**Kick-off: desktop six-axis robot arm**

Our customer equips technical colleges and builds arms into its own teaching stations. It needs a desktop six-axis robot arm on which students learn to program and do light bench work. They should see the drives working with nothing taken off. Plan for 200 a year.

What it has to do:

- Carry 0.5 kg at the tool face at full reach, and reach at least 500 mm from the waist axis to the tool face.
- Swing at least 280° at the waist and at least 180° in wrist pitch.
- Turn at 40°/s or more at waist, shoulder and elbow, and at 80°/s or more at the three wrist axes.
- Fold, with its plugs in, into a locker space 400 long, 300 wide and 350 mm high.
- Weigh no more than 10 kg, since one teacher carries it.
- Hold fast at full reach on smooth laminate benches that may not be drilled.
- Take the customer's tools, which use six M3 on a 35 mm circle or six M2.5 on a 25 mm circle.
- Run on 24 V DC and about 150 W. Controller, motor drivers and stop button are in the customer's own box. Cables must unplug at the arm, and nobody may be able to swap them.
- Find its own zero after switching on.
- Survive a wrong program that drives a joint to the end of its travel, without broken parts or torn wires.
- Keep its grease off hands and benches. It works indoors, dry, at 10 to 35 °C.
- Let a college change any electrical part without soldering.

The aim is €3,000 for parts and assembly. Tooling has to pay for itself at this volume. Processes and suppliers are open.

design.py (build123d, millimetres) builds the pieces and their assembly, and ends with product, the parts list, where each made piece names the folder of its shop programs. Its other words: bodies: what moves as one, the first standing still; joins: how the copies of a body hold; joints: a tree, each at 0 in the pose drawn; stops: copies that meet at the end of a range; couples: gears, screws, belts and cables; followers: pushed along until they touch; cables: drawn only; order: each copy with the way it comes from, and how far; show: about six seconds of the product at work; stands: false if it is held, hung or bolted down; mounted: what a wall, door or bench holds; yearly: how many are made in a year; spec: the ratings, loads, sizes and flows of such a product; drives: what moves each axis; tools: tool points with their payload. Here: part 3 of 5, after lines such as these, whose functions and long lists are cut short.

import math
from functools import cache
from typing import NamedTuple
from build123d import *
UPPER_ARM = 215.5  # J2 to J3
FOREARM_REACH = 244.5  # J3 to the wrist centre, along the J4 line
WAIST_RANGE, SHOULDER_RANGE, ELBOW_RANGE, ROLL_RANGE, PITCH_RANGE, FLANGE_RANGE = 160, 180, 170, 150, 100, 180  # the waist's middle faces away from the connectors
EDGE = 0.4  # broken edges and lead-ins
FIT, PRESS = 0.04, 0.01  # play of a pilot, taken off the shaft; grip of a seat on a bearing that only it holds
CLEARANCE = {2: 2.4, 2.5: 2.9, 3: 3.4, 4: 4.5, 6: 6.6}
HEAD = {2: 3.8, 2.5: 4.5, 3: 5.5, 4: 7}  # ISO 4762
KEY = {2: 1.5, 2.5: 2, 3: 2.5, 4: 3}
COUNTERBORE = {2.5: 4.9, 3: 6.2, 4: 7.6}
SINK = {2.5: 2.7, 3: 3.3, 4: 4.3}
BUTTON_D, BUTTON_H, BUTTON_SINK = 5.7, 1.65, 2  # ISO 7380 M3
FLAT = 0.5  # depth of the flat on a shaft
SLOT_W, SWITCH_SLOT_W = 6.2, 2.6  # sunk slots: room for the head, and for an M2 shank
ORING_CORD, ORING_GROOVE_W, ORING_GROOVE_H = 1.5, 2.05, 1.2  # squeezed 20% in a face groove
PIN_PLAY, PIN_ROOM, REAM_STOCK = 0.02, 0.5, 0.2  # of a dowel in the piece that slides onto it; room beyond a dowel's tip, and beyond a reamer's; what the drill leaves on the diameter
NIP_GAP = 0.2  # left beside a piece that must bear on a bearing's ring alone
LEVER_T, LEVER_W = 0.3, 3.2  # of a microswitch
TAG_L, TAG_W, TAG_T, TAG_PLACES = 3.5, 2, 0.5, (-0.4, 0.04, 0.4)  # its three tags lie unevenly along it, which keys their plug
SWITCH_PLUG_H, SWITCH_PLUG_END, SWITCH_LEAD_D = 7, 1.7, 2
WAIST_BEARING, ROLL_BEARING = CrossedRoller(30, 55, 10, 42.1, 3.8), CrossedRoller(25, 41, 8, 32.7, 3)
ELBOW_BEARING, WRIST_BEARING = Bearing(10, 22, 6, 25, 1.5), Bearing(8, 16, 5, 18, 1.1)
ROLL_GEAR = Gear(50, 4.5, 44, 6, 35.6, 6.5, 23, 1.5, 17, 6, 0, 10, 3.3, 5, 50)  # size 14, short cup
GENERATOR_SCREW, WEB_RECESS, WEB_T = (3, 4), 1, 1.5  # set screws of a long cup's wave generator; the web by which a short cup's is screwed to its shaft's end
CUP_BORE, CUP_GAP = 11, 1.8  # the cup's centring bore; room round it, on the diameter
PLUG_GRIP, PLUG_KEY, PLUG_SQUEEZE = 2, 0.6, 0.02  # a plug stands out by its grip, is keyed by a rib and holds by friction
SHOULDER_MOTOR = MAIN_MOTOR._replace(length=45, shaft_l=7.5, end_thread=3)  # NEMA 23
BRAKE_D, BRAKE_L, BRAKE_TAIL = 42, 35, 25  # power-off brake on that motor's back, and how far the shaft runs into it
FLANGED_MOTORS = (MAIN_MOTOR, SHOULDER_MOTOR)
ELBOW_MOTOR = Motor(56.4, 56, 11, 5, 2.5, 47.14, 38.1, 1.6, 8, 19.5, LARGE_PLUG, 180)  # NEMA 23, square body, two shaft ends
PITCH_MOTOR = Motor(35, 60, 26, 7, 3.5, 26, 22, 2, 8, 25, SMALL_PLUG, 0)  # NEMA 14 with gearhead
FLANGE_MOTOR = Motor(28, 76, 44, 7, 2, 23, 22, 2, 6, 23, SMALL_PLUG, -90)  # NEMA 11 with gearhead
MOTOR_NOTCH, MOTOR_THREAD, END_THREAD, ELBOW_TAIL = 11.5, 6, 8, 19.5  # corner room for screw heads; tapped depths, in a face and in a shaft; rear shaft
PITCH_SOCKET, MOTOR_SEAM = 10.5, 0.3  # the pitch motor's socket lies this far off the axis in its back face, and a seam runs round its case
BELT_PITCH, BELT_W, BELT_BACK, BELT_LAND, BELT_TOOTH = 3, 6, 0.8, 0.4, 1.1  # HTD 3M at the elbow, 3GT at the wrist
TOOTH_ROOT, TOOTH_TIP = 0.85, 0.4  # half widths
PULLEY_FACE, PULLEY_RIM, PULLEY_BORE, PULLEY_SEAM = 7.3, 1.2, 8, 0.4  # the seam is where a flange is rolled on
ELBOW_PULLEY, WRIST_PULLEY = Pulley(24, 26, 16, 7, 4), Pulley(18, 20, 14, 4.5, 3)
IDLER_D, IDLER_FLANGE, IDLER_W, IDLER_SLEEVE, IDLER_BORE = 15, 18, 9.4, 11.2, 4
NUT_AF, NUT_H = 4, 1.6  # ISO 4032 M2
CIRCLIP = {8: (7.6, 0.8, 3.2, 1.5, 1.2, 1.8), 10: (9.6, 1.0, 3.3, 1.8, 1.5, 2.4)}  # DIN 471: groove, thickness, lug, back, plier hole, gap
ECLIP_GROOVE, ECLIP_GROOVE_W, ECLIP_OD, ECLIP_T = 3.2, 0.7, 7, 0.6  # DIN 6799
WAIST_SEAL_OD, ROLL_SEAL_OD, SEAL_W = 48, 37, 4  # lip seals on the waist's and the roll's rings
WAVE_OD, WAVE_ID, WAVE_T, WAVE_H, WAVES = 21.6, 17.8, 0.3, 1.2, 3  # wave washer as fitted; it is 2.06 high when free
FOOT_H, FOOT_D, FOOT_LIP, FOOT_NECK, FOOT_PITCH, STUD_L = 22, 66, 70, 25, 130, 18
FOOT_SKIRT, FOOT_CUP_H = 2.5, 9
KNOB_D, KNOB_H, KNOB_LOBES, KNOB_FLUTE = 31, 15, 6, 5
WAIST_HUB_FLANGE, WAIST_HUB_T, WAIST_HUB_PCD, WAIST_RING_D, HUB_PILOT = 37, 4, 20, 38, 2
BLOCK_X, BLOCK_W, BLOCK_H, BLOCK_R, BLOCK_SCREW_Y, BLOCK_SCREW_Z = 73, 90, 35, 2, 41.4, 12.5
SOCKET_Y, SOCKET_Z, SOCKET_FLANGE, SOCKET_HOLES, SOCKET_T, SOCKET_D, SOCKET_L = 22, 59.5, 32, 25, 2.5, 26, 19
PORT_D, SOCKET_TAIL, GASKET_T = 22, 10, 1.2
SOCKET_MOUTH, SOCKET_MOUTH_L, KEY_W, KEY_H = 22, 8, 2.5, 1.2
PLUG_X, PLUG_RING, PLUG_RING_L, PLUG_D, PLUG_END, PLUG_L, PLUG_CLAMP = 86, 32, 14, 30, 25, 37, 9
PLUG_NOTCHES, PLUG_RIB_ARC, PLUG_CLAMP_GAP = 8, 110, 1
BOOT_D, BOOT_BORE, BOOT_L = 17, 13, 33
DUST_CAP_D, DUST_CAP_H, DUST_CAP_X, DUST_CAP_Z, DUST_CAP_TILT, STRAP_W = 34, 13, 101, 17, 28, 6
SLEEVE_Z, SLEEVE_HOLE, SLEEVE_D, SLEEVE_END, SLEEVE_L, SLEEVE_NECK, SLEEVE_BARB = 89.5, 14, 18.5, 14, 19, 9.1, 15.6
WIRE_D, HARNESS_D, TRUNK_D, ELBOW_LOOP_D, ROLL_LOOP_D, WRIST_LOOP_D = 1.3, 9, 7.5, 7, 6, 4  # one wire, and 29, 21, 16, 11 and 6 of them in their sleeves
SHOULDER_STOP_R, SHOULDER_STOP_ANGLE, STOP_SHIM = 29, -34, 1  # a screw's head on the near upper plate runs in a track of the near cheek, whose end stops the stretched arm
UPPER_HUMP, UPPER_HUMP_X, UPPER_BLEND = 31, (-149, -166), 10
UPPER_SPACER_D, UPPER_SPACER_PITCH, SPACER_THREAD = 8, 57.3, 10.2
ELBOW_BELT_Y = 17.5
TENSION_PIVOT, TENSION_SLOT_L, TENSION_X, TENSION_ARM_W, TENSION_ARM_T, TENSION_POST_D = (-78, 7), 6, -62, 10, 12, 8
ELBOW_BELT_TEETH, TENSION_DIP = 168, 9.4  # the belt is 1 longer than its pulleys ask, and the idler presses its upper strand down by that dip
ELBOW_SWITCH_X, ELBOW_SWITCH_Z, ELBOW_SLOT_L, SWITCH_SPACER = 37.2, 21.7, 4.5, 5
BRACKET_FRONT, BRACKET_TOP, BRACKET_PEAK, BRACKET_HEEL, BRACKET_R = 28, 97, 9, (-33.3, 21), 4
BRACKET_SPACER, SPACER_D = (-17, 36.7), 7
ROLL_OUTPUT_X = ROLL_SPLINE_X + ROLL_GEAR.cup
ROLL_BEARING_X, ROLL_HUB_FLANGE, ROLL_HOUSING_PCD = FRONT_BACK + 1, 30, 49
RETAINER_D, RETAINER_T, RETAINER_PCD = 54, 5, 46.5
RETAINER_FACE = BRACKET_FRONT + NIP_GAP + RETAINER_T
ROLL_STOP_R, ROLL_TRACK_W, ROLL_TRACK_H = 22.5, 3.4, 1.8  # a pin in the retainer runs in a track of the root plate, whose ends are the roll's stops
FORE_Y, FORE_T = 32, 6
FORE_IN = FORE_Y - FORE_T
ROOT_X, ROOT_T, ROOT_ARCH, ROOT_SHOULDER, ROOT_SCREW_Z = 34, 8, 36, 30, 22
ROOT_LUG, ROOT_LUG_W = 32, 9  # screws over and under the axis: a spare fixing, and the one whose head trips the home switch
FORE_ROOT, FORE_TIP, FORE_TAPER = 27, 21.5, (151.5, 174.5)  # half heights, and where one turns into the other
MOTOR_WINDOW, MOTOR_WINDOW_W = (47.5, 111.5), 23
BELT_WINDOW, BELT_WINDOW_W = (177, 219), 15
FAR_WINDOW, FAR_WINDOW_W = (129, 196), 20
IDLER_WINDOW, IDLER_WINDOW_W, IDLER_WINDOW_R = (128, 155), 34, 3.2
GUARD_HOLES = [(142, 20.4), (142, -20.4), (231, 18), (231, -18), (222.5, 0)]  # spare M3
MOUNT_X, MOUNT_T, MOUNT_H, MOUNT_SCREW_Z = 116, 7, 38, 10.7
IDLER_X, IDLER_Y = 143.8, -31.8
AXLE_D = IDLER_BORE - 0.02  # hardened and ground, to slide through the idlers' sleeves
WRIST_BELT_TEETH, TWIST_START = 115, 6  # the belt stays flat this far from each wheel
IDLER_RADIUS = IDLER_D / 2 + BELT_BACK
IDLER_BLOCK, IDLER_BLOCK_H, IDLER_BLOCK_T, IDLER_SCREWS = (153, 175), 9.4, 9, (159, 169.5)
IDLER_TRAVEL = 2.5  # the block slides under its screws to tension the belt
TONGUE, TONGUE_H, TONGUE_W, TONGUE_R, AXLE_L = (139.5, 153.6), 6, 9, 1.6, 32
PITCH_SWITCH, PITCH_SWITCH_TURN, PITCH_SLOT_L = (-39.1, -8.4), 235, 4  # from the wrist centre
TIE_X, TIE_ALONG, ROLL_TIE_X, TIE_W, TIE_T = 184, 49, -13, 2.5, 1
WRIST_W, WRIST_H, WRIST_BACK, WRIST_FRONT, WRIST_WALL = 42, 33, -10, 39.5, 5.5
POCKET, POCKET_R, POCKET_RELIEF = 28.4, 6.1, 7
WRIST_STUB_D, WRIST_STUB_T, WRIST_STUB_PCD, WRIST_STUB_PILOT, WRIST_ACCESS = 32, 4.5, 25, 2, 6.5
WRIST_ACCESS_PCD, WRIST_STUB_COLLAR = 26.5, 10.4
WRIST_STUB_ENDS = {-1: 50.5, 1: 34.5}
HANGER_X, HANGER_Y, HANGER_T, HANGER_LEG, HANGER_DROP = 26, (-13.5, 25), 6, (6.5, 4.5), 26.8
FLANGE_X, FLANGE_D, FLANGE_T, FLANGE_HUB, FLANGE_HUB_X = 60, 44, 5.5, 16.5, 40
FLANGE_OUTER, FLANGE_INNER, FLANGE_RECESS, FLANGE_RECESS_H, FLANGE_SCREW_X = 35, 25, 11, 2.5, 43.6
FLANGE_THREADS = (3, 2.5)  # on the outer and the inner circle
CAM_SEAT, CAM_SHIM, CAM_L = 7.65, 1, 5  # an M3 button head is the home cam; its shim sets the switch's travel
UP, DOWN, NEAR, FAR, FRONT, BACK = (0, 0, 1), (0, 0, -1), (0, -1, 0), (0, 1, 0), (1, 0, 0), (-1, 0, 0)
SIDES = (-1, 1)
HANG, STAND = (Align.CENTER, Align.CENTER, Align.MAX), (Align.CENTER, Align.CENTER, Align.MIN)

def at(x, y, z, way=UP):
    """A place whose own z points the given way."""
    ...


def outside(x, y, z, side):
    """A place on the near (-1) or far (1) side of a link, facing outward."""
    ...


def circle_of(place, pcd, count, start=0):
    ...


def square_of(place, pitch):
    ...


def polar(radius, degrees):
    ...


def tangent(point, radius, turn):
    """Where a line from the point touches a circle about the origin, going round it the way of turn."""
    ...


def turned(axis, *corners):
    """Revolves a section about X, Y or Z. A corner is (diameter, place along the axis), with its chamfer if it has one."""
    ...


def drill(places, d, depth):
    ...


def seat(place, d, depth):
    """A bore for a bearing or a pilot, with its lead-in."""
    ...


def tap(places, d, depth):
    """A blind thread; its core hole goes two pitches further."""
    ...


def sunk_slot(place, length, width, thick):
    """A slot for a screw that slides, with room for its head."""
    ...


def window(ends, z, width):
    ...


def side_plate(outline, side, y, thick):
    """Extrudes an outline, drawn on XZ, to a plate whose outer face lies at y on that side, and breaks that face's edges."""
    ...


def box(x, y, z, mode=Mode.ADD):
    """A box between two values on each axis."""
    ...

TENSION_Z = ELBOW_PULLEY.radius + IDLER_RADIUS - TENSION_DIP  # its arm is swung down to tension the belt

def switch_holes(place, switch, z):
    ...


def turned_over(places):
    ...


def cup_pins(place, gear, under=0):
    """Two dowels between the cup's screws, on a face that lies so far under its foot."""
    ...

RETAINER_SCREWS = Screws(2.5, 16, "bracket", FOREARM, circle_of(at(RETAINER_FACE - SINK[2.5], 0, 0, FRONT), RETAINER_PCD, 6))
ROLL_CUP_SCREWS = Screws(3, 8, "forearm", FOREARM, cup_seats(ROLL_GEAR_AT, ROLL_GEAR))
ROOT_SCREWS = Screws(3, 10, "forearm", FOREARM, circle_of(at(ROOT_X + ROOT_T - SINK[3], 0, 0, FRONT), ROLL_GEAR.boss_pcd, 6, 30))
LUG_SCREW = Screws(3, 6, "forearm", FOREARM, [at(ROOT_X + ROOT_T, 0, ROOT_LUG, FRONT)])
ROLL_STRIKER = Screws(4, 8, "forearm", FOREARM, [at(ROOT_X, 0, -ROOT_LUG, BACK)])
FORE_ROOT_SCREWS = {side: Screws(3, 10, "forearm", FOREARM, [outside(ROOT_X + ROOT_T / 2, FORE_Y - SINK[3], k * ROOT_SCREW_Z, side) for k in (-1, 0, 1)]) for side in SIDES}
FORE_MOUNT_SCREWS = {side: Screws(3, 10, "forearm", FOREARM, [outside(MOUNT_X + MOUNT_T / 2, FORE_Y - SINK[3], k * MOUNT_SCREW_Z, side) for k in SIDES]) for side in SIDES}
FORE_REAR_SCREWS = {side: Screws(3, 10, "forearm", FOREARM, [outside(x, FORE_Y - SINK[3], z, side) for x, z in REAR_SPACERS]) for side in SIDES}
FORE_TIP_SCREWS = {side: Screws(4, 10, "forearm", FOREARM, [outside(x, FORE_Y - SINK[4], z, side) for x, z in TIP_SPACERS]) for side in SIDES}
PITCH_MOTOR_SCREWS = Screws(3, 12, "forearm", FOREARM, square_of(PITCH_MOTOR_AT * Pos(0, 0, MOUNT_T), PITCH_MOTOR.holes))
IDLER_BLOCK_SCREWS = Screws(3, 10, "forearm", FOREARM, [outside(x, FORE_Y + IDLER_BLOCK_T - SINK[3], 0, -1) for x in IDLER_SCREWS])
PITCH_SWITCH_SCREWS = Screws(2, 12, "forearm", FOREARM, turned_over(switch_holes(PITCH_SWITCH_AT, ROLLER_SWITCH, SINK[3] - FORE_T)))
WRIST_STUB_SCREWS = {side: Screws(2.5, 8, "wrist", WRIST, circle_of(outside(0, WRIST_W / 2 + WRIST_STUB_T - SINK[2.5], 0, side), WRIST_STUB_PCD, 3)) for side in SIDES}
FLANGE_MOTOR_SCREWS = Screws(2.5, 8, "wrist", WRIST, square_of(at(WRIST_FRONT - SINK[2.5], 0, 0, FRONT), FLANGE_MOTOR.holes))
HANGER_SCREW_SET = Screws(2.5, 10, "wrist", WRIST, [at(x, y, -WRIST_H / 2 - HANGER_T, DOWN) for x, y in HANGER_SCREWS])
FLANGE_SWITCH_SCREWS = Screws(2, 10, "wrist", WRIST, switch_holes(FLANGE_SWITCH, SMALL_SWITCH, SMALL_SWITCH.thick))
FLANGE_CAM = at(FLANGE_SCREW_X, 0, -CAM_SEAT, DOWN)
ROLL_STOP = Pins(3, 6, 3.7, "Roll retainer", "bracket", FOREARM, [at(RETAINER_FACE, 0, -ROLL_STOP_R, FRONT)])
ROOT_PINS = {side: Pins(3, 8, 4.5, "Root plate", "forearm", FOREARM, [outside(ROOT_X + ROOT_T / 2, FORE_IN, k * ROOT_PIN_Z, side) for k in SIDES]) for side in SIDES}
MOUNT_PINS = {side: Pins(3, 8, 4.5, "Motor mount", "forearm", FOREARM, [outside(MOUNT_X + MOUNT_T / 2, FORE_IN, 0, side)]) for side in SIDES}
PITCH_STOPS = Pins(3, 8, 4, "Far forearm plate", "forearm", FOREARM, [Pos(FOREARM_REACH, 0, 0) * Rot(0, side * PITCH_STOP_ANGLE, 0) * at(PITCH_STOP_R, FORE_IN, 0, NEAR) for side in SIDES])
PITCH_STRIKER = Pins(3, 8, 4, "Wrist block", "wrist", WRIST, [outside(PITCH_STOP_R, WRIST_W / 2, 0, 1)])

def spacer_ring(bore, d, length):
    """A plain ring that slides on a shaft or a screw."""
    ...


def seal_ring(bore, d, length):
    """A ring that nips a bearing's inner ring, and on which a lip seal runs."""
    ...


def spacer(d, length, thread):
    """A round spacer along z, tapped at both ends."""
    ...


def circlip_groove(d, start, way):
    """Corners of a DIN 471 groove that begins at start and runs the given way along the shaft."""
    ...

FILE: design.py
def make_roll_retainer():  # it stands clear of the front plate, so that its screws nip the bearing's split ring
    back, lip = BRACKET_FRONT + NIP_GAP, ROLL_BEARING_X + ROLL_BEARING.width
    with BuildPart() as retainer:
        turned("X", (ROLL_BEARING.od, back, 0.3), (RETAINER_D, back), (RETAINER_D, RETAINER_FACE, EDGE), (ROLL_SEAL_OD, RETAINER_FACE, EDGE), (ROLL_SEAL_OD, lip), (ROLL_BEARING.od, lip))
        RETAINER_SCREWS.sunk()
        ROLL_STOP.pressed()
    return retainer.part


def make_roll_hub():
    nose, end, d = ROLL_OUTPUT_X - ROLL_GEAR.boss_t + 0.2, ROOT_X + HUB_PILOT, ROLL_BEARING.bore
    with BuildPart() as hub:
        turned("X", (0, nose), (CUP_BORE - FIT, nose, 0.3), (CUP_BORE - FIT, ROLL_OUTPUT_X), (ROLL_HUB_FLANGE, ROLL_OUTPUT_X, EDGE), (ROLL_HUB_FLANGE, ROLL_BEARING_X, EDGE),
               (d, ROLL_BEARING_X), (d, end, EDGE), (0, end))
        ROLL_CUP_SCREWS.tapped()
        ROOT_SCREWS.tapped()
    return hub.part


def make_roll_ring():  # the root plate bears on it alone, and clears the hub's end
    return seal_ring(ROLL_BEARING.bore, ROLL_HUB_FLANGE, ROOT_X - ROLL_BEARING_X - ROLL_BEARING.width)

# ================================================================ forearm
def make_root_plate():
    with BuildPart() as plate:
        with BuildSketch(Plane.YZ.offset(ROOT_X)) as outline:
            with BuildLine():
                Polyline((-FORE_IN, ROOT_SHOULDER), (-FORE_IN, -FORE_ROOT), (FORE_IN, -FORE_ROOT), (FORE_IN, ROOT_SHOULDER))
                ThreePointArc((FORE_IN, ROOT_SHOULDER), (0, ROOT_ARCH), (-FORE_IN, ROOT_SHOULDER))
            make_face()
            with Locations((0, -FORE_ROOT)):  # lug for the home striker
                SlotCenterToCenter(2 * (ROOT_LUG - FORE_ROOT), ROOT_LUG_W, rotation=90)
            fillet([v for v in outline.vertices() if abs(v.Y + FORE_ROOT) < 0.01 and abs(v.X) < ROOT_LUG_W], 4.2)
        extrude(amount=ROOT_T)
        seat(at(ROOT_X, 0, 0, BACK), ROLL_BEARING.bore + FIT, HUB_PILOT + 2 * NIP_GAP)
        with BuildSketch(Plane.YZ.offset(ROOT_X)):  # the stop pin's track
            with BuildLine(mode=Mode.PRIVATE):
                track = CenterArc((0, 0), ROLL_STOP_R, -90 - ROLL_RANGE, 2 * ROLL_RANGE)
            SlotArc(track, ROLL_TRACK_W)
        extrude(amount=ROLL_TRACK_H, mode=Mode.SUBTRACT)
        ROOT_SCREWS.sunk()
        LUG_SCREW.tapped_through()
        ROLL_STRIKER.tapped_through()
        for side in SIDES:
            FORE_ROOT_SCREWS[side].tapped()
            ROOT_PINS[side].pressed()
    return plate.part


def forearm_outline():
    with BuildLine():
        top = [(FOREARM_REACH, FORE_TIP), (FORE_TAPER[1], FORE_TIP), (FORE_TAPER[0], FORE_ROOT), (ROOT_X, FORE_ROOT)]
        edge = Polyline(*top, *[(x, -z) for x, z in reversed(top)])
        tip = ThreePointArc((FOREARM_REACH, -FORE_TIP), (FOREARM_REACH + FORE_TIP, 0), (FOREARM_REACH, FORE_TIP))
    face = make_face([*edge.edges(), *tip.edges()])
    fillet([v for v in face.vertices() if v.X in FORE_TAPER], UPPER_BLEND)
    window(MOTOR_WINDOW, 0, MOTOR_WINDOW_W)


def forearm_plate(outline, side):
    centre = outside(FOREARM_REACH, FORE_Y, 0, side)
    side_plate(outline, side, FORE_Y, FORE_T)
    seat(centre, WRIST_BEARING.flange + 0.1, WRIST_BEARING.flange_t)
    drill([centre], WRIST_BEARING.od - PRESS, FORE_T)
    drill(circle_of(centre, WRIST_ACCESS_PCD, 3), WRIST_ACCESS, FORE_T)  # reach the stub's screws
    for screws in (FORE_ROOT_SCREWS, FORE_MOUNT_SCREWS, FORE_REAR_SCREWS, FORE_TIP_SCREWS):
        screws[side].sunk()
    ROOT_PINS[side].sliding()
    MOUNT_PINS[side].sliding()


def make_near_forearm_plate():
    with BuildPart() as plate:
        with BuildSketch(Plane.XZ, mode=Mode.PRIVATE) as outline:
            forearm_outline()
            window(BELT_WINDOW, 0, BELT_WINDOW_W)
            with Locations((sum(IDLER_WINDOW) / 2, 0)):
                RectangleRounded(IDLER_WINDOW[1] - IDLER_WINDOW[0], IDLER_WINDOW_W, IDLER_WINDOW_R, mode=Mode.SUBTRACT)
        forearm_plate(outline.sketch, -1)
        IDLER_BLOCK_SCREWS.tapped_through()
        drill([outside(x, FORE_Y, z, -1) for x, z in GUARD_HOLES], 3, FORE_T)
    return plate.part


def make_far_forearm_plate():
    with BuildPart() as plate:
        with BuildSketch(Plane.XZ, mode=Mode.PRIVATE) as outline:
            forearm_outline()
            window(FAR_WINDOW, 0, FAR_WINDOW_W)
        forearm_plate(outline.sketch, 1)
        for place in PITCH_SWITCH_SCREWS.places(lift=SINK[3]):
            sunk_slot(place * Rot(0, 0, 90), PITCH_SLOT_L, SWITCH_SLOT_W, FORE_T)
        PITCH_STOPS.pressed()
    return plate.part


def make_forearm_spacer():
    return spacer(SPACER_D, 2 * FORE_IN, 3)


def make_tip_spacer():
    return spacer(UPPER_SPACER_D, 2 * FORE_IN, 4)


def make_motor_mount():
    with BuildPart() as mount:
        box((MOUNT_X, MOUNT_X + MOUNT_T), (-FORE_IN, FORE_IN), (-MOUNT_H / 2, MOUNT_H / 2))
        seat(at(MOUNT_X, 0, 0, BACK), PITCH_MOTOR.pilot + FIT, MOUNT_T)
        PITCH_MOTOR_SCREWS.clear()
        for side in SIDES:
            FORE_MOUNT_SCREWS[side].tapped()
            MOUNT_PINS[side].pressed()
    return mount.part


def make_idler_block():
    (start, end), face, low, high = IDLER_BLOCK, -FORE_Y - IDLER_BLOCK_T, IDLER_Y - TONGUE_W / 2, IDLER_Y + TONGUE_W / 2
    with BuildPart() as block:
        with BuildSketch() as outline:
            Polygon((TONGUE[0], low), (start, low), (start, face), (end, face), (end, -FORE_Y), (TONGUE[1], -FORE_Y), (TONGUE[1], high), (TONGUE[0], high), align=None)
            fillet([v for v in outline.vertices() if v.X in (start, TONGUE[1]) and face < v.Y < high], TONGUE_R)
        extrude(amount=IDLER_BLOCK_H / 2, both=True)
        for side in SIDES:  # room for the idlers
            box((TONGUE[0], start), (face, 0), (side * TONGUE_H / 2, side * IDLER_BLOCK_H), Mode.SUBTRACT)
        drill([at(IDLER_X, IDLER_Y, TONGUE_H / 2)], IDLER_BORE, TONGUE_H)
        for place in IDLER_BLOCK_SCREWS.places(lift=SINK[3]):
            sunk_slot(place, IDLER_TRAVEL, CLEARANCE[3], IDLER_BLOCK_T)
    return block.part


def make_idler_axle():
    start, d = TONGUE_H / 2 + IDLER_SLEEVE, AXLE_D
    half = [(d, start), (ECLIP_GROOVE, start), (ECLIP_GROOVE, start + ECLIP_GROOVE_W), (d, start + ECLIP_GROOVE_W), (d, AXLE_L / 2, 0.3), (0, AXLE_L / 2)]
    with BuildPart() as axle:
        turned("Z", *half, *[(c[0], -c[1], *c[2:]) for c in reversed(half)])
    return axle.part


# ================================================================ wrist
def make_wrist_block():
    depth, back = WRIST_FRONT - WRIST_WALL - WRIST_BACK, at(WRIST_BACK, 0, 0, BACK)
    with BuildPart() as block:
        box((WRIST_BACK, WRIST_FRONT), (-WRIST_W / 2, WRIST_W / 2), (-WRIST_H / 2, WRIST_H / 2))
        with BuildSketch(Plane(back)):
            RectangleRounded(POCKET, POCKET, POCKET_R)
        extrude(amount=-depth, mode=Mode.SUBTRACT)
        drill(square_of(back, FLANGE_MOTOR.holes), POCKET_RELIEF, depth)  # room for the gearhead's corners
        seat(at(WRIST_FRONT, 0, 0, FRONT), FLANGE_MOTOR.pilot + FIT, WRIST_WALL)
        FLANGE_MOTOR_SCREWS.sunk()
        for side in SIDES:
            seat(outside(0, WRIST_W / 2, 0, side), WRIST_BEARING.bore, WRIST_W / 2)
            WRIST_STUB_SCREWS[side].tapped_through()
        PITCH_STRIKER.pressed()
        drill(HANGER_SCREW_SET.places()[:1], 2.5, HANGER_T + WRIST_H / 2)
        tap(HANGER_SCREW_SET.places()[1:], 2.5, HANGER_SCREW_SET.length + 1)
    return block.part


def wrist_stub(side):
    d, back, end = WRIST_BEARING.bore, WRIST_W / 2, WRIST_STUB_ENDS[side]
    face, journal = back + WRIST_STUB_T, FORE_Y - WRIST_BEARING.width
    corners = [(0, back - WRIST_STUB_PILOT), (d - FIT, back - WRIST_STUB_PILOT, EDGE), (d - FIT, back), (WRIST_STUB_D, back), (WRIST_STUB_D, face, EDGE), (WRIST_STUB_COLLAR, face),
               (WRIST_STUB_COLLAR, journal), (d, journal), *circlip_groove(d, FORE_Y, 1), (d, end, 0.6), (0, end)]
    turned("Y", *[(c[0], side * c[1], *c[2:]) for c in corners])
    WRIST_STUB_SCREWS[side].sunk()


def make_driven_stub():
    d, middle = WRIST_BEARING.bore, IDLER_Y - IDLER_RADIUS - WRIST_PULLEY.middle + WRIST_PULLEY.hub_l / 2
    with BuildPart() as stub:
        wrist_stub(-1)
        box((d / 2 - FLAT, d), (middle - 2, middle + 2), (-d, d), Mode.SUBTRACT)  # flat for the pulley's set screw
    return stub.part


def make_idle_stub():
    with BuildPart() as stub:
        wrist_stub(1)
    return stub.part


def make_switch_hanger():
    top = -WRIST_H / 2
    with BuildPart() as hanger:
        box((HANGER_X, WRIST_FRONT), HANGER_Y, (top, top - HANGER_T))
        box((HANGER_X, HANGER_X + HANGER_LEG[0]), (HANGER_Y[1] - HANGER_LEG[1], HANGER_Y[1]), (top, -HANGER_DROP))  # trips the pitch switch
        HANGER_SCREW_SET.clear()
        FLANGE_SWITCH_SCREWS.tapped()
    return hanger.part


def make_tool_flange():
    back, bore, face = FLANGE_X - FLANGE_T, FLANGE_MOTOR.shaft, at(FLANGE_X, 0, 0, FRONT)
    with BuildPart() as flange:
        turned("X", (bore, FLANGE_HUB_X, EDGE), (FLANGE_HUB, FLANGE_HUB_X, EDGE), (FLANGE_HUB, back), (FLANGE_D, back, EDGE), (FLANGE_D, FLANGE_X, EDGE),
               (FLANGE_RECESS, FLANGE_X, EDGE), (FLANGE_RECESS, FLANGE_X - FLANGE_RECESS_H), (bore, FLANGE_X - FLANGE_RECESS_H))
        for pcd, d in zip((FLANGE_OUTER, FLANGE_INNER), FLANGE_THREADS):
            drill(circle_of(face, pcd, 6, 30), d, FLANGE_T)
        drill([at(FLANGE_SCREW_X, -FLANGE_HUB, 0, NEAR)], 4, FLANGE_HUB)
        drill([FLANGE_CAM * Pos(0, 0, CAM_SHIM)], COUNTERBORE[3], CAM_SHIM)
        drill([FLANGE_CAM], 3, CAM_SEAT)
    return flange.part


# ================================================================ bought pieces
@cache
def make_screw(d, length):
    with BuildPart() as screw:
        turned("Z", (0, -length), (d, -length, 0.12 * d), (d, 0), (HEAD[d], 0), (HEAD[d], d, 0.1 * d), (0, d))
        with BuildSketch(Plane.XY.offset(d)):
            RegularPolygon(KEY[d] / 2, 6, major_radius=False)
        extrude(amount=-0.55 * d, mode=Mode.SUBTRACT)
    return screw.part


@cache
def make_set_screw(d, length):
    with BuildPart() as screw:
        turned("Z", (0, -length), (d, -length, 0.12 * d), (d, 0), (0, 0))
        with BuildSketch():
            RegularPolygon(d / 4, 6, major_radius=False)
        extrude(amount=-0.39 * length, mode=Mode.SUBTRACT)
    return screw.part


@cache
def make_dowel(d, length):
    with BuildPart() as pin:
        turned("Z", (0, 0), (d, 0, 0.1 * d), (d, length, 0.1 * d), (0, length))
    return pin.part


@cache
def make_button_screw(length):
    with BuildPart() as screw:
        with BuildSketch(Plane.XZ):
            with BuildLine():
                dome = RadiusArc((BUTTON_D / 2, 0.25), (1.15, BUTTON_H), -3.2)
                Polyline(dome @ 1, (0, BUTTON_H), (0, -length), (1.15, -length), (1.5, 0.35 - length), (1.5, 0), (BUTTON_D / 2, 0), dome @ 0)
            make_face()
        revolve(axis=Axis.Z)
        with BuildSketch(Plane.XY.offset(BUTTON_H)):
            RegularPolygon(1, 6, major_radius=False)
        extrude(amount=-1, mode=Mode.SUBTRACT)
    return screw.part


def make_cam_shim():
    return spacer_ring(3, 6, CAM_SHIM)


def make_stop_shim():
    return spacer_ring(4, 8, STOP_SHIM)


def make_nut():
    with BuildPart() as nut:
        with BuildSketch():
            RegularPolygon(NUT_AF / 2, 6, major_radius=False)
            Circle(1, mode=Mode.SUBTRACT)
        extrude(amount=NUT_H)
    return nut.part


def make_circlip(d):
    groove, thick, lug, back, hole, gap = CIRCLIP[d]
    r, across = groove / 2, gap / 2 + hole
    with BuildPart() as clip:
        with BuildSketch() as flat:
            with Locations((0, 0.2 * back)):
                Circle(r + 0.8 * back)
            with Locations(*[(side * across, -0.6 * r) for side in SIDES]):
                Rectangle(2 * hole, r + lug, align=(Align.CENTER, Align.MAX))
            Circle(r + lug, mode=Mode.INTERSECT)
            Circle(r, mode=Mode.SUBTRACT)
            Rectangle(gap, r + 2 * lug, align=(Align.CENTER, Align.MAX), mode=Mode.SUBTRACT)
            fillet(flat.vertices(), 0.15 * back)
            with Locations(*[(side * across, -math.sqrt((r + lug - hole) ** 2 - across**2)) for side in SIDES]):
                Circle(hole / 2, mode=Mode.SUBTRACT)
        extrude(amount=thick)
    return clip.part


def make_e_clip():
    with BuildPart() as clip:
        with BuildSketch():
            Circle(ECLIP_OD / 2)
            Circle(ECLIP_GROOVE / 2, mode=Mode.SUBTRACT)
            Rectangle(ECLIP_OD, 0.85 * ECLIP_GROOVE, align=(Align.MIN, Align.CENTER), mode=Mode.SUBTRACT)
        extrude(amount=ECLIP_T)
    return clip.part


def make_o_ring(bore):
    with BuildPart() as ring:
        Torus((bore + ORING_CORD) / 2, ORING_CORD / 2)
    return ring.part


def make_shaft_seal(shaft, od):
    """Its hollow side, at z = 0, faces the grease."""
    with BuildPart() as seal:
        turned("Z", (od, 0), (od, SEAL_W), (shaft + 1, SEAL_W), (shaft, 1.5), (shaft, 1), (shaft + 2, 1), (shaft + 2.5, SEAL_W - 1), (od - 2, SEAL_W - 1), (od - 2, 0))
    return seal.part


def make_wave_washer():
    rise = (WAVE_H - WAVE_T) / 2
    with BuildPart() as washer:
        rims = [Edge.make_spline([(*polar(d / 2, angle), rise + polar(rise, WAVES * angle)[0]) for angle in range(0, 360, 10)], periodic=True) for d in (WAVE_ID, WAVE_OD)]
        extrude(Face.make_surface_from_curves(*rims), amount=WAVE_T, dir=UP)
    return washer.part


def make_switch_spacer():
    return spacer_ring(2.1, 4, SWITCH_SPACER)


def make_inner_ring(bearing):
    with BuildPart() as ring:
        turned("Z", (bearing.bore, 0), (bearing.inner_od, 0), (bearing.inner_od, bearing.width), (bearing.bore, bearing.width))
    return ring.part


def make_outer_ring(bearing):
    """With its rolling parts and the shields, which lie just under its faces."""
    bore, race, w = bearing.inner_od + 0.1, bearing.od - 0.3 * (bearing.od - bearing.bore), bearing.width
    rim = [(bearing.flange, 0), (bearing.flange, bearing.flange_t), (bearing.od, bearing.flange_t)] if bearing.flange else [(bearing.od, 0, 0.2)]
    with BuildPart() as ring:
        turned("Z", (bore, 0.3), (race, 0.3), (race, 0), *rim, (bearing.od, w, 0.2), (race, w), (race, w - 0.3), (bore, w - 0.3))
    return ring.part


def make_roller_outer_ring(bearing):
    """The V is the rollers' track, and the seam is where the ring is split."""
    bore, v, w, seam = bearing.pitch + 0.5, bearing.roller * 0.707, bearing.width, bearing.width * 0.02
    with BuildPart() as ring:
        turned("Z", (bore, 0), (bearing.od, 0, w * 0.05), (bearing.od, w / 2 - seam), (bearing.od - 0.8, w / 2 - seam), (bearing.od - 0.8, w / 2 + seam), (bearing.od, w / 2 + seam),
               (bearing.od, w, w * 0.05), (bore, w), (bore, w / 2 + v), (bore + 2 * v, w / 2), (bore, w / 2 - v))
    return ring.part


def make_roller_inner_ring(bearing):
    d, v, w = bearing.pitch, bearing.roller * 0.707, bearing.width
    with BuildPart() as ring:
        turned("Z", (bearing.bore, 0, w * 0.05), (d - 0.5, 0), (d - 0.5, w / 2 - v), (d, w / 2 - v), (d + 2 * v, w / 2), (d, w / 2 + v), (d - 0.5, w / 2 + v), (d - 0.5, w), (bearing.bore, w, w * 0.05))
    return ring.part


def make_circular_spline(gear, hole=CLEARANCE[3]):
    with BuildPart() as ring:
        turned("Z", (gear.teeth_d + 0.1, 0), (gear.od, 0, EDGE), (gear.od, gear.width, EDGE), (gear.teeth_d + 0.1, gear.width))
        drill(circle_of(at(0, 0, gear.width), gear.pcd, gear.holes), hole, gear.width)
    return ring.part


def make_flexspline(gear):
    out, skin, low = gear.teeth_d - 0.3, gear.teeth_d - 1.5, -gear.cup
    with BuildPart() as cup:
        turned("Z", (CUP_BORE, low), (gear.boss, low), (gear.boss, low + 0.6), (out - 0.4, low + 0.6, 1), (out - 0.4, -0.5), (out, 0), (out, gear.width - 0.2), (skin, gear.width - 0.2),
               (skin, low + 1, 0.8), (gear.boss, low + 1), (gear.boss, low + gear.boss_t), (CUP_BORE, low + gear.boss_t))
        drill(circle_of(at(0, 0, 0), gear.boss_pcd, gear.boss_holes), CLEARANCE[3], gear.cup)
        if gear.pin_pcd:
            drill(turned_over(cup_pins(Location(), gear)), 3 + PIN_PLAY, gear.boss_t)
    return cup.part


def hub_screws(bore, length, z):
    """Heads of a hub's two set screws: one on the shaft's flat, one a quarter turn on."""
    return [at(bore / 2 - FLAT + length, 0, z, FRONT), at(0, bore / 2 + length, z, FAR)]


def generator_screws(gear):
    return hub_screws(gear.bore, GENERATOR_SCREW[1], -gear.hub_l / 2)


def generator_rim(gear):
    """Corners of the cam with its thin ball bearing, from the cup's side to the spline's."""
    top, d = gear.width - 0.3, gear.teeth_d - 1.6
    return (d - 7, 0), (d, 0), (d, top), (d - 2.5, top), (d - 2.5, top - 1), (d - 7, top - 1), (d - 7, top)


def make_wave_generator(gear):
    """Of a long cup: its hub points into the cup."""
    rim = generator_rim(gear)
    with BuildPart() as plug:
        turned("Z", (gear.bore, -gear.hub_l), (gear.hub, -gear.hub_l), (gear.hub, 0), *rim[1:], (gear.bore, rim[-1][1]))
        drill([p * Pos(0, 0, 2) for p in generator_screws(gear)], GENERATOR_SCREW[0], GENERATOR_SCREW[1] + 3.5)
    return plug.part


def make_short_wave_generator(gear, screw):
    """Of a short cup: its hub points at the motor, whose shaft bottoms in a D-shaped socket and is screwed to the web."""
    rim = generator_rim(gear)
    top, r = rim[-1][1], gear.bore / 2 + PRESS
    with BuildPart() as plug:
        turned("Z", (CLEARANCE[screw], WEB_RECESS), (rim[0][0], WEB_RECESS), *rim, (gear.hub, top), (gear.hub, top + gear.hub_l, EDGE), (CLEARANCE[screw], top + gear.hub_l))
        with BuildSketch(Plane.XY.offset(WEB_RECESS + WEB_T)):
            Circle(r)
            with Locations((r, 0)):
                Rectangle(2 * FLAT, gear.bore, mode=Mode.SUBTRACT)
        extrude(amount=top + gear.hub_l, mode=Mode.SUBTRACT)
    return plug.part


def motor_slice(motor, top, length, notched=False):
    """A length of a motor's body; a notched one leaves room for the heads of its four screws."""
    with BuildSketch(Plane.XY.offset(top)) as section:
        Rectangle(motor.side, motor.side)
        if notched:
            with GridLocations(motor.side, motor.side, 2, 2):
                RectangleRounded(2 * MOTOR_NOTCH, 2 * MOTOR_NOTCH, 5, mode=Mode.SUBTRACT)
            fillet([v for v in section.vertices() if max(abs(v.X), abs(v.Y)) > motor.side / 2 - 0.01], motor.corner)
        elif motor.side > 50:
            fillet(section.vertices(), motor.corner)
        else:
            chamfer(section.vertices(), motor.corner / 2 if motor is FLANGE_MOTOR else motor.corner)
    extrude(section.sketch, -length)


def motor_thread(motor):
    return 2.5 if motor is FLANGE_MOTOR else 3


def socket_at(motor):
    if motor is PITCH_MOTOR:
        return at(PITCH_SOCKET, 0, -motor.length, DOWN) * Rot(0, 0, 90)
    z = -motor.front / 2 if motor is ELBOW_MOTOR else motor.rear / 2 - motor.length
    return Rot(0, 0, motor.plug_turn) * at(motor.side / 2 + motor.plug.shroud, 0, z, FRONT)


def keyed_block(plug, place, mode=Mode.ADD):
    with BuildSketch(Plane(place * Pos(0, 0, PLUG_GRIP))) as section:
        Rectangle(plug.width, plug.thick)
        with Locations((0, plug.thick / 2)):
            Rectangle(2 * plug.pitch, 2 * PLUG_KEY)
    extrude(section.sketch, -plug.length, mode=mode)


def lead_socket(motor):
    plug = motor.plug
    with Locations(socket_at(motor)):
        Box(plug.width + 2, plug.thick + 2, plug.length, align=HANG)
    keyed_block(plug._replace(thick=plug.thick - PLUG_SQUEEZE), socket_at(motor), Mode.SUBTRACT)


def make_lead_plug(plug):
    with BuildPart() as housing:
        keyed_block(plug, Location())
        with Locations((0, 0, PLUG_GRIP)):
            with GridLocations(plug.pitch, 0, 6, 1):  # cavities of the crimp contacts
                Box(0.7 * plug.pitch, plug.thick / 2, 1, align=HANG, mode=Mode.SUBTRACT)
    return housing.part


def make_motor_front(motor):
    """The front cap or the gearhead; the flange's face is z = 0 and the body lies below."""
    with BuildPart() as cap:
        motor_slice(motor, 0, motor.front)
        Cylinder(motor.pilot / 2, motor.pilot_h, align=STAND)
        drill([at(0, 0, motor.pilot_h)], motor.shaft + 0.1, motor.front + motor.pilot_h)
        if motor in FLANGED_MOTORS:
            drill(square_of(Location(), motor.holes), 5.1, motor.front)
        elif motor is ELBOW_MOTOR:
            lead_socket(motor)
        else:
            drill(square_of(Location(), motor.holes), motor_thread(motor), MOTOR_THREAD)
    return cap.part


def make_motor_stator(motor):
    length = motor.length - motor.front - motor.rear
    with BuildPart() as stator:
        motor_slice(motor, -motor.front, length, motor in FLANGED_MOTORS)
        drill([at(0, 0, -motor.front)], motor.shaft + 1, length)
        if motor is PITCH_MOTOR:  # the seam of its own front cap, behind the gearhead
            with BuildSketch(Plane.XY.offset(-motor.front - motor.rear)):
                Rectangle(motor.side, motor.side)
                Rectangle(motor.side - 2 * MOTOR_SEAM, motor.side - 2 * MOTOR_SEAM, mode=Mode.SUBTRACT)
            extrude(amount=MOTOR_SEAM, mode=Mode.SUBTRACT)
    return stator.part


def make_motor_rear(motor):
    back = at(0, 0, -motor.length, DOWN)
    with BuildPart() as cap:
        motor_slice(motor, motor.rear - motor.length, motor.rear, motor in FLANGED_MOTORS)
        drill([back], motor.shaft + 0.1, motor.rear)
        drill([back], motor.shaft + 2, 1.5)
        if motor is ELBOW_MOTOR:
            drill(square_of(back, motor.holes), 3, motor.rear)
        elif motor in FLANGED_MOTORS:  # ends of the case screws
            drill([back * Pos(u * (motor.side / 2 - 3.5), v * (motor.side / 2 - MOTOR_NOTCH - 3), 0) for u in SIDES for v in SIDES], 3.2, 1)
        else:
            drill(square_of(back, motor.holes - 1), 0.12 * motor.side, 1.5)
        if motor is not ELBOW_MOTOR:
            lead_socket(motor)
    return cap.part


def make_motor_shaft(motor):
    tail = -motor.length - {ELBOW_MOTOR: ELBOW_TAIL, SHOULDER_MOTOR: BRAKE_TAIL}.get(motor, -0.5)
    with BuildPart() as shaft:
        turned("Z", (0, tail), (motor.shaft, tail, EDGE), (motor.shaft, motor.shaft_l, EDGE), (0, motor.shaft_l))
        box((motor.shaft / 2 - FLAT, motor.shaft), (-motor.shaft, motor.shaft), (motor.pilot_h + 0.5, motor.shaft_l), Mode.SUBTRACT)
        if motor.end_thread:
            drill([at(0, 0, motor.shaft_l)], motor.end_thread, END_THREAD)
        if motor is ELBOW_MOTOR:  # keyway and centre hole of the rear end
            box((-motor.shaft, 1.8 - motor.shaft / 2), (-1.5, 1.5), (tail, tail + 12), Mode.SUBTRACT)
            drill([at(0, 0, tail, DOWN)], 2, 3)
    return shaft.part


def make_motor_brake(motor):
    """The power-off brake on a motor's back, round the shaft's tail."""
    face, bore = -motor.length, motor.shaft + 0.1
    with BuildPart() as brake:
        turned("Z", (0, face - BRAKE_L), (BRAKE_D, face - BRAKE_L, EDGE), (BRAKE_D, face), (bore, face), (bore, face - BRAKE_TAIL - 1), (0, face - BRAKE_TAIL - 1))
    return brake.part


def pulley_screws(pulley):
    return hub_screws(PULLEY_BORE, pulley.screw, pulley.hub_l / 2)


def make_pulley(pulley, first_groove):
    rim, low = pulley.radius - BELT_LAND, pulley.hub_l + PULLEY_RIM
    high, floor = low + PULLEY_FACE, rim - BELT_TOOTH - 0.15
    with BuildPart() as wheel:
        turned("Z", (PULLEY_BORE, 0), (pulley.hub, 0, EDGE), (pulley.hub, pulley.hub_l), (pulley.flange, pulley.hub_l, 0.3), (pulley.flange, low), (2 * rim, low), (2 * rim, high),
               (pulley.flange, high), (pulley.flange, high + PULLEY_RIM, 0.3), (PULLEY_BORE, high + PULLEY_RIM))
        with BuildSketch(Plane.XY.offset(low)):
            with PolarLocations(0, pulley.teeth, first_groove):
                Polygon((floor, -TOOTH_TIP - 0.2), (rim + 0.1, -TOOTH_ROOT - 0.25), (rim + 0.1, TOOTH_ROOT + 0.25), (floor, TOOTH_TIP + 0.2), align=None)
        extrude(amount=PULLEY_FACE, mode=Mode.SUBTRACT)
        drill([p * Pos(0, 0, 1) for p in pulley_screws(pulley)], pulley.screw, pulley.screw + 2.5)
        with Locations((0, 0, pulley.hub_l), (0, 0, high + PULLEY_RIM)):
            Torus(pulley.hub / 2 + 2 * PULLEY_SEAM, PULLEY_SEAM, mode=Mode.SUBTRACT)
    return wheel.part


def make_idler_wheel():
    low, high = (IDLER_SLEEVE - IDLER_W) / 2, (IDLER_SLEEVE + IDLER_W) / 2
    with BuildPart() as wheel:
        turned("Z", (IDLER_BORE + 2.6, low), (IDLER_FLANGE, low, 0.3), (IDLER_FLANGE, low + 1), (IDLER_D, low + 1), (IDLER_D, high - 1), (IDLER_FLANGE, high - 1), (IDLER_FLANGE, high, 0.3), (IDLER_BORE + 2.6, high))
    return wheel.part


def make_idler_sleeve():
    with BuildPart() as sleeve:
        turned("Z", (IDLER_BORE, 0), (IDLER_BORE + 2.5, 0), (IDLER_BORE + 2.5, IDLER_SLEEVE), (IDLER_BORE, IDLER_SLEEVE))
    return sleeve.part


TOOTH = ((-TOOTH_ROOT, BELT_LAND), (-TOOTH_TIP, BELT_LAND + BELT_TOOTH), (TOOTH_TIP, BELT_LAND + BELT_TOOTH), (TOOTH_ROOT, BELT_LAND))  # along the belt, under its pitch line


def elbow_belt_line(out):
    """The line that lies so far outside the belt's pitch line: along the lower strand, round the motor's pulley, under the idler and round the elbow's."""
    r, back, idler, elbow = ELBOW_PULLEY.radius + out, IDLER_RADIUS - out, Vector(TENSION_X, TENSION_Z), Vector(-UPPER_ARM, 0)
    first, second = (Vector(tangent(tuple(idler - centre), r + back, turn)).normalized() for centre, turn in ((Vector(), -1), (elbow, 1)))
    with BuildLine(mode=Mode.PRIVATE) as line:
        Line(elbow - (0, r), (0, -r))
        ThreePointArc((0, -r), (r, 0), first * r)
        Line(first * r, idler - first * back)
        ThreePointArc(idler - first * back, idler - (0, back), idler - second * back)
        Line(idler - second * back, elbow + second * r)
        ThreePointArc(elbow + second * r, elbow - (r, 0), elbow - (0, r))
    return Wire(line.edges())


def make_elbow_belt():
    line, back, first = elbow_belt_line(0), elbow_belt_line(BELT_BACK), UPPER_ARM % BELT_PITCH / 2
    shares = [((first + s) / line.length + k / ELBOW_BELT_TEETH, under) for k in range(ELBOW_BELT_TEETH) for s, under in TOOTH]
    teeth = [line @ share + (line % share).rotate(Axis.Z, 90) * under for share, under in shares]
    with BuildPart() as belt:
        with BuildSketch(Plane.XZ.offset(-ELBOW_BELT_Y)):
            make_face(back.edges())
            Polygon(*teeth, align=None, mode=Mode.SUBTRACT)
        extrude(amount=BELT_W / 2, both=True)
    return belt.part


def make_wrist_belt():
    """Each strand leaves the motor's pulley sideways, twists onto its idler, turns forward and twists back."""
    r, x, y = WRIST_PULLEY.radius, IDLER_X - IDLER_RADIUS, IDLER_Y - IDLER_RADIUS
    runs = [math.pi * r / 2, -IDLER_Y, math.pi * IDLER_RADIUS / 2, FOREARM_REACH - IDLER_X, math.pi * r / 2]

    def section(s, under):
        leg = 0
        while leg < 4 and s > runs[leg]:
            s, leg = s - runs[leg], leg + 1
        c, n = polar(1, 90 * (min(max((s - TWIST_START) / (runs[leg] - 2 * TWIST_START), 0), 1) if leg % 2 else s / runs[leg]))
        middle, back, along = (Vector(v) for v in (((x, r * c, r * n), (0, c, n), (0, -n, c)), ((x, -s, r), (n, 0, c), NEAR),
                                                   ((IDLER_X - IDLER_RADIUS * c, IDLER_Y - IDLER_RADIUS * n, r), (c, n, 0), (n, -c, 0)),
                                                   ((IDLER_X + s, y, r), (0, c, n), FRONT), ((FOREARM_REACH + r * n, y, r * c), (n, 0, c), (c, 0, -n)))[leg])
        across = back.cross(along) * BELT_W / 2
        return Wire.make_polygon([middle + back * h + across * w for h, w in ((BELT_BACK, -1), (BELT_BACK, 1), (-under, 1), (-under, -1))])

    pitch = sum(runs) / (WRIST_BELT_TEETH / 2)
    stations = [(k * pitch + s, under) for k in range(WRIST_BELT_TEETH // 2 + 1) for s, under in TOOTH if k * pitch + s > 0]
    half = Solid.make_loft([section(*place) for place in [(0, BELT_LAND + BELT_TOOTH), *stations, (sum(runs), BELT_LAND)]], ruled=True)
    with BuildPart() as belt:
        add(half.fuse(half.mirror(Plane.XY), glue=True), clean=False)
    return belt.part


def make_switch(switch):
    top, low = switch.height - switch.below, (switch.thick - LEVER_W) / 2
    with BuildPart() as case:
        box((-switch.length / 2, switch.length / 2), (-switch.below, top), (0, switch.thick))
        chamfer(case.edges().filter_by(Axis.Z), EDGE)
        drill(switch_holes(Location(), switch, switch.thick), 2.2, switch.thick)
        drill([at(*switch.hinge, low + LEVER_W + 0.1)], 1.3, LEVER_W + 0.2)  # the lever's hinge
        with Locations(*[(x, -switch.below - TAG_L / 2, switch.thick / 2) for x in switch.tags]):
            Box(TAG_T, TAG_L, TAG_W)
    return case.part


def make_switch_plug(switch):  # its lead lies in the channel along its back
    half, back = switch.tags[-1] + SWITCH_PLUG_END, -switch.below - SWITCH_PLUG_H
    with BuildPart() as housing:
        box((-half, half), (back, -switch.below), (EDGE, switch.thick - EDGE))
        with Locations(*[(x, -switch.below, switch.thick / 2) for x in switch.tags]):
            Box(TAG_T - PLUG_SQUEEZE, 2 * TAG_L + 1, TAG_W + 0.2, mode=Mode.SUBTRACT)
        with Locations((0, back, switch.thick / 2)):
            Box(2 * half, 2 * SWITCH_LEAD_D, SWITCH_LEAD_D + 0.2, mode=Mode.SUBTRACT)
    return housing.part


def make_switch_lever(switch):
    """It lies along x from its hinge."""
    with BuildPart() as lever:
        Cylinder(0.6, LEVER_W)
        box((0, switch.reach), (-LEVER_T / 2, LEVER_T / 2), (-LEVER_W / 2, LEVER_W / 2))
        if switch.rise:
            for side in SIDES:  # ears for the roller
                box((switch.reach - 1, switch.reach + 1), (-LEVER_T / 2, switch.rise + 0.7), (side * LEVER_W / 2, side * (LEVER_W / 2 - LEVER_T)))
            with Locations((switch.reach, switch.rise)):
                Cylinder(switch.roller / 2, LEVER_W - 2 * LEVER_T)
    return lever.part

def make_foot_shell():
    with BuildPart() as shell:
        with BuildSketch(Plane.XZ):
            with BuildLine():
                dome = Spline((FOOT_D / 2, FOOT_SKIRT), (0.4 * FOOT_D, 0.58 * FOOT_H), (FOOT_NECK / 2, FOOT_H - 2), tangents=((-0.15, 1), (-1, 0.12)))
                Polyline(dome @ 1, (FOOT_NECK / 2, FOOT_H), (3, FOOT_H), (3, FOOT_H + STUD_L), (0, FOOT_H + STUD_L), (0, FOOT_CUP_H), (FOOT_NECK / 2, FOOT_CUP_H), (FOOT_D / 2 - 2, FOOT_SKIRT), dome @ 0)
            make_face()
        revolve(axis=Axis.Z)
    return shell.part


def make_foot_cup():
    with BuildPart() as cup:
        turned("Z", (0, FOOT_CUP_H - 3), (FOOT_NECK, FOOT_CUP_H - 3), (FOOT_D - 8, 0), (FOOT_LIP, 0), (FOOT_LIP, 0.8), (FOOT_D, FOOT_SKIRT), (FOOT_D - 4, FOOT_SKIRT), (FOOT_NECK, FOOT_CUP_H), (0, FOOT_CUP_H))
    return cup.part


def make_knob():
    with BuildPart() as knob:
        with BuildSketch() as star:
            Circle(KNOB_D / 2)
            with PolarLocations(KNOB_D / 2 + KNOB_FLUTE / 2, KNOB_LOBES):
                Circle(KNOB_FLUTE, mode=Mode.SUBTRACT)
            fillet(star.vertices(), 2.5)
        extrude(amount=KNOB_H)
        fillet(knob.faces().sort_by(Axis.Z)[-1].edges(), 1.2)
        drill([at(0, 0, 0, DOWN)], 6, KNOB_H - 3)
    return knob.part


def connector_keys(angles, play, mode):
    with Locations(*[Rot(0, 0, angle) * Pos(SOCKET_MOUTH / 2, 0, SOCKET_L) for angle in angles]):
        Box(2 * KEY_H + play, KEY_W + play, SOCKET_MOUTH_L, align=HANG, mode=mode)


def make_socket(keys):
    """Its axis is z, from the connector block's face."""
    with BuildPart() as socket:
        with BuildSketch(Plane.XY.offset(GASKET_T)):
            RectangleRounded(SOCKET_FLANGE, SOCKET_FLANGE, 3)
        extrude(amount=SOCKET_T)
        turned("Z", (0, -SOCKET_TAIL), (PORT_D - 1, -SOCKET_TAIL), (PORT_D - 1, GASKET_T), (SOCKET_D, GASKET_T), (SOCKET_D, SOCKET_L, EDGE), (SOCKET_MOUTH, SOCKET_L),
               (SOCKET_MOUTH, SOCKET_L - SOCKET_MOUTH_L), (0, SOCKET_L - SOCKET_MOUTH_L))
        connector_keys(keys, 0, Mode.ADD)
        drill(square_of(at(0, 0, GASKET_T + SOCKET_T), SOCKET_HOLES), CLEARANCE[2.5], SOCKET_T)
    return socket.part


def make_plug(keys):
    start, nose, insert = PLUG_X - BLOCK_X, SOCKET_L - SOCKET_MOUTH_L + 0.5, SOCKET_MOUTH - 0.2
    ring, end = start + PLUG_RING_L, start + PLUG_L
    ears = [at(side * (PLUG_END / 2 + 1), 0, end + PLUG_CLAMP / 2 + 0.5, UP) * Rot(-90, 0, 0) for side in SIDES]
    with BuildPart() as plug:
        turned("Z", (0, nose), (insert, nose, EDGE), (insert, SOCKET_L), (0, SOCKET_L))
        connector_keys(keys, 0.2, Mode.SUBTRACT)
        turned("Z", (SOCKET_D, start), (PLUG_RING - 2, start, EDGE), (PLUG_RING - 2, start + 2.5), (PLUG_RING, start + 2.5, EDGE), (PLUG_RING, ring, EDGE), (PLUG_D, ring), (PLUG_D, ring + 6),
               (PLUG_END, end, EDGE), (PLUG_END - 2, end), (PLUG_END - 2, end + 1), (PLUG_END - 1, end + 1), (PLUG_END - 1, end + PLUG_CLAMP, EDGE), (BOOT_D, end + PLUG_CLAMP), (BOOT_D, end), (0, end),
               (0, SOCKET_L), (SOCKET_D, SOCKET_L))
        with Locations((0, 0, start + 2.5)):  # knurl, and the notches in the ring's lip
            with PolarLocations(PLUG_RING / 2, 36):
                Box(1, 0.8, PLUG_RING_L - 2.5, align=STAND, mode=Mode.SUBTRACT)
            with PolarLocations(PLUG_RING / 2 - 1, PLUG_NOTCHES):
                Box(1.4, 5, 2.5, align=HANG, mode=Mode.SUBTRACT)
        for z in (5.5, 8.3, 11.1):
            turned_groove(PLUG_RING, start + z)
        for z in (11, 14, 17):  # grip ribs, over and under
            for side in SIDES:
                turned_groove(PLUG_D - (PLUG_D - PLUG_END) * (z - 6) / (PLUG_L - PLUG_RING_L - 6), ring + z, 90 * side, PLUG_RIB_ARC)
        with Locations(*ears):  # the cable clamp: its ears, the gap between its halves, and its two cross-head screws
            Cylinder(3.8, 6)
        box((-PLUG_END, PLUG_END), (-PLUG_CLAMP_GAP / 2, PLUG_CLAMP_GAP / 2), (end + 1, end + PLUG_CLAMP), Mode.SUBTRACT)
        with Locations(*ears):
            Cylinder(1.5, 11)
            with Locations((0, 0, 3)):
                Cylinder(2.7, 2.5, align=STAND)
            with Locations((0, 0, 5.5)):
                for turn in (0, 90):
                    Box(3, 0.7, 2.4, rotation=(0, 0, turn), mode=Mode.SUBTRACT)
    return plug.part


def turned_groove(d, z, middle=180, arc=360):
    with BuildSketch(Plane.XZ.rotated((0, 0, middle - arc / 2))) as vee:
        Polygon((d / 2 - 0.5, z), (d / 2 + 0.5, z - 0.7), (d / 2 + 0.5, z + 0.7), align=None)
    revolve(vee.sketch, Axis.Z, arc, mode=Mode.SUBTRACT)


def make_plug_boot():
    start = PLUG_X - BLOCK_X + PLUG_L
    with BuildPart() as boot:
        turned("Z", (BOOT_BORE, start), (BOOT_D, start), (BOOT_D, start + PLUG_CLAMP + BOOT_L, EDGE), (BOOT_BORE, start + PLUG_CLAMP + BOOT_L))
    return boot.part


def make_dust_cap():
    """The socket's gasket, its strap and the cap that hangs from it."""
    cap = at(0, DUST_CAP_Z - SOCKET_Z, DUST_CAP_X - BLOCK_X, FAR) * Rot(DUST_CAP_TILT, 0, 0)
    root, rim = Vector(0, 1 - SOCKET_FLANGE / 2, GASKET_T / 2), (cap * Pos(0, DUST_CAP_D / 2 - 1, 1)).position
    with BuildPart() as rubber:
        with BuildSketch():
            RectangleRounded(SOCKET_FLANGE + 1, SOCKET_FLANGE + 1, 3.5)
            Circle(PORT_D / 2, mode=Mode.SUBTRACT)
            with GridLocations(SOCKET_HOLES, SOCKET_HOLES, 2, 2):
                Circle(CLEARANCE[2.5] / 2, mode=Mode.SUBTRACT)
        extrude(amount=GASKET_T)
        with BuildSketch(Plane.YZ):
            with BuildLine():
                Polyline((root.Y, root.Z), (root.Y - 3, root.Z), (rim.Y, rim.Z))
                offset(amount=GASKET_T / 2 - 0.05)
            make_face()
        extrude(amount=STRAP_W / 2, both=True)
        with Locations(cap):
            Cylinder(DUST_CAP_D / 2, 2, align=STAND)
            Cylinder(DUST_CAP_D / 2 - 2, DUST_CAP_H, align=STAND)
            with Locations((0, -DUST_CAP_D / 2, 0)):  # pull tab
                Box(STRAP_W + 2, 14, 2, align=STAND)
        drill([cap * Pos(0, 0, DUST_CAP_H)], SOCKET_D, DUST_CAP_H - 2)
    return rubber.part


def make_sleeve():
    """Its axis is z, from the drum's outside; its barb catches behind the wall, and its neck grips the harness."""
    with BuildPart() as sleeve:
        turned("Z", (HARNESS_D, -SLEEVE_NECK - 3), (SLEEVE_HOLE - 1, -SLEEVE_NECK - 3), (SLEEVE_BARB, -SLEEVE_NECK), (SLEEVE_HOLE, -SLEEVE_NECK), (SLEEVE_HOLE, 0), (SLEEVE_D, 0, EDGE),
               (SLEEVE_D - 1, SLEEVE_L / 3), (SLEEVE_D - 2, SLEEVE_L / 3 + 1), (SLEEVE_END, SLEEVE_L, EDGE), (HARNESS_D + 1.5, SLEEVE_L), (HARNESS_D, 0))
    return sleeve.part


def make_cable_tie(width, height):
    """Closed round a bundle of that size, which runs along z."""
    with BuildPart() as tie:
        with BuildSketch():
            RectangleRounded(width + 2 * TIE_T, height + 2 * TIE_T, TIE_T + 0.3)
            RectangleRounded(width, height, 0.3, mode=Mode.SUBTRACT)
        extrude(amount=TIE_W / 2, both=True)
        with Locations((0, -height / 2 - TIE_T - 1.4, 0)):
            Box(4, 3, TIE_W + 1.5)
    return tie.part
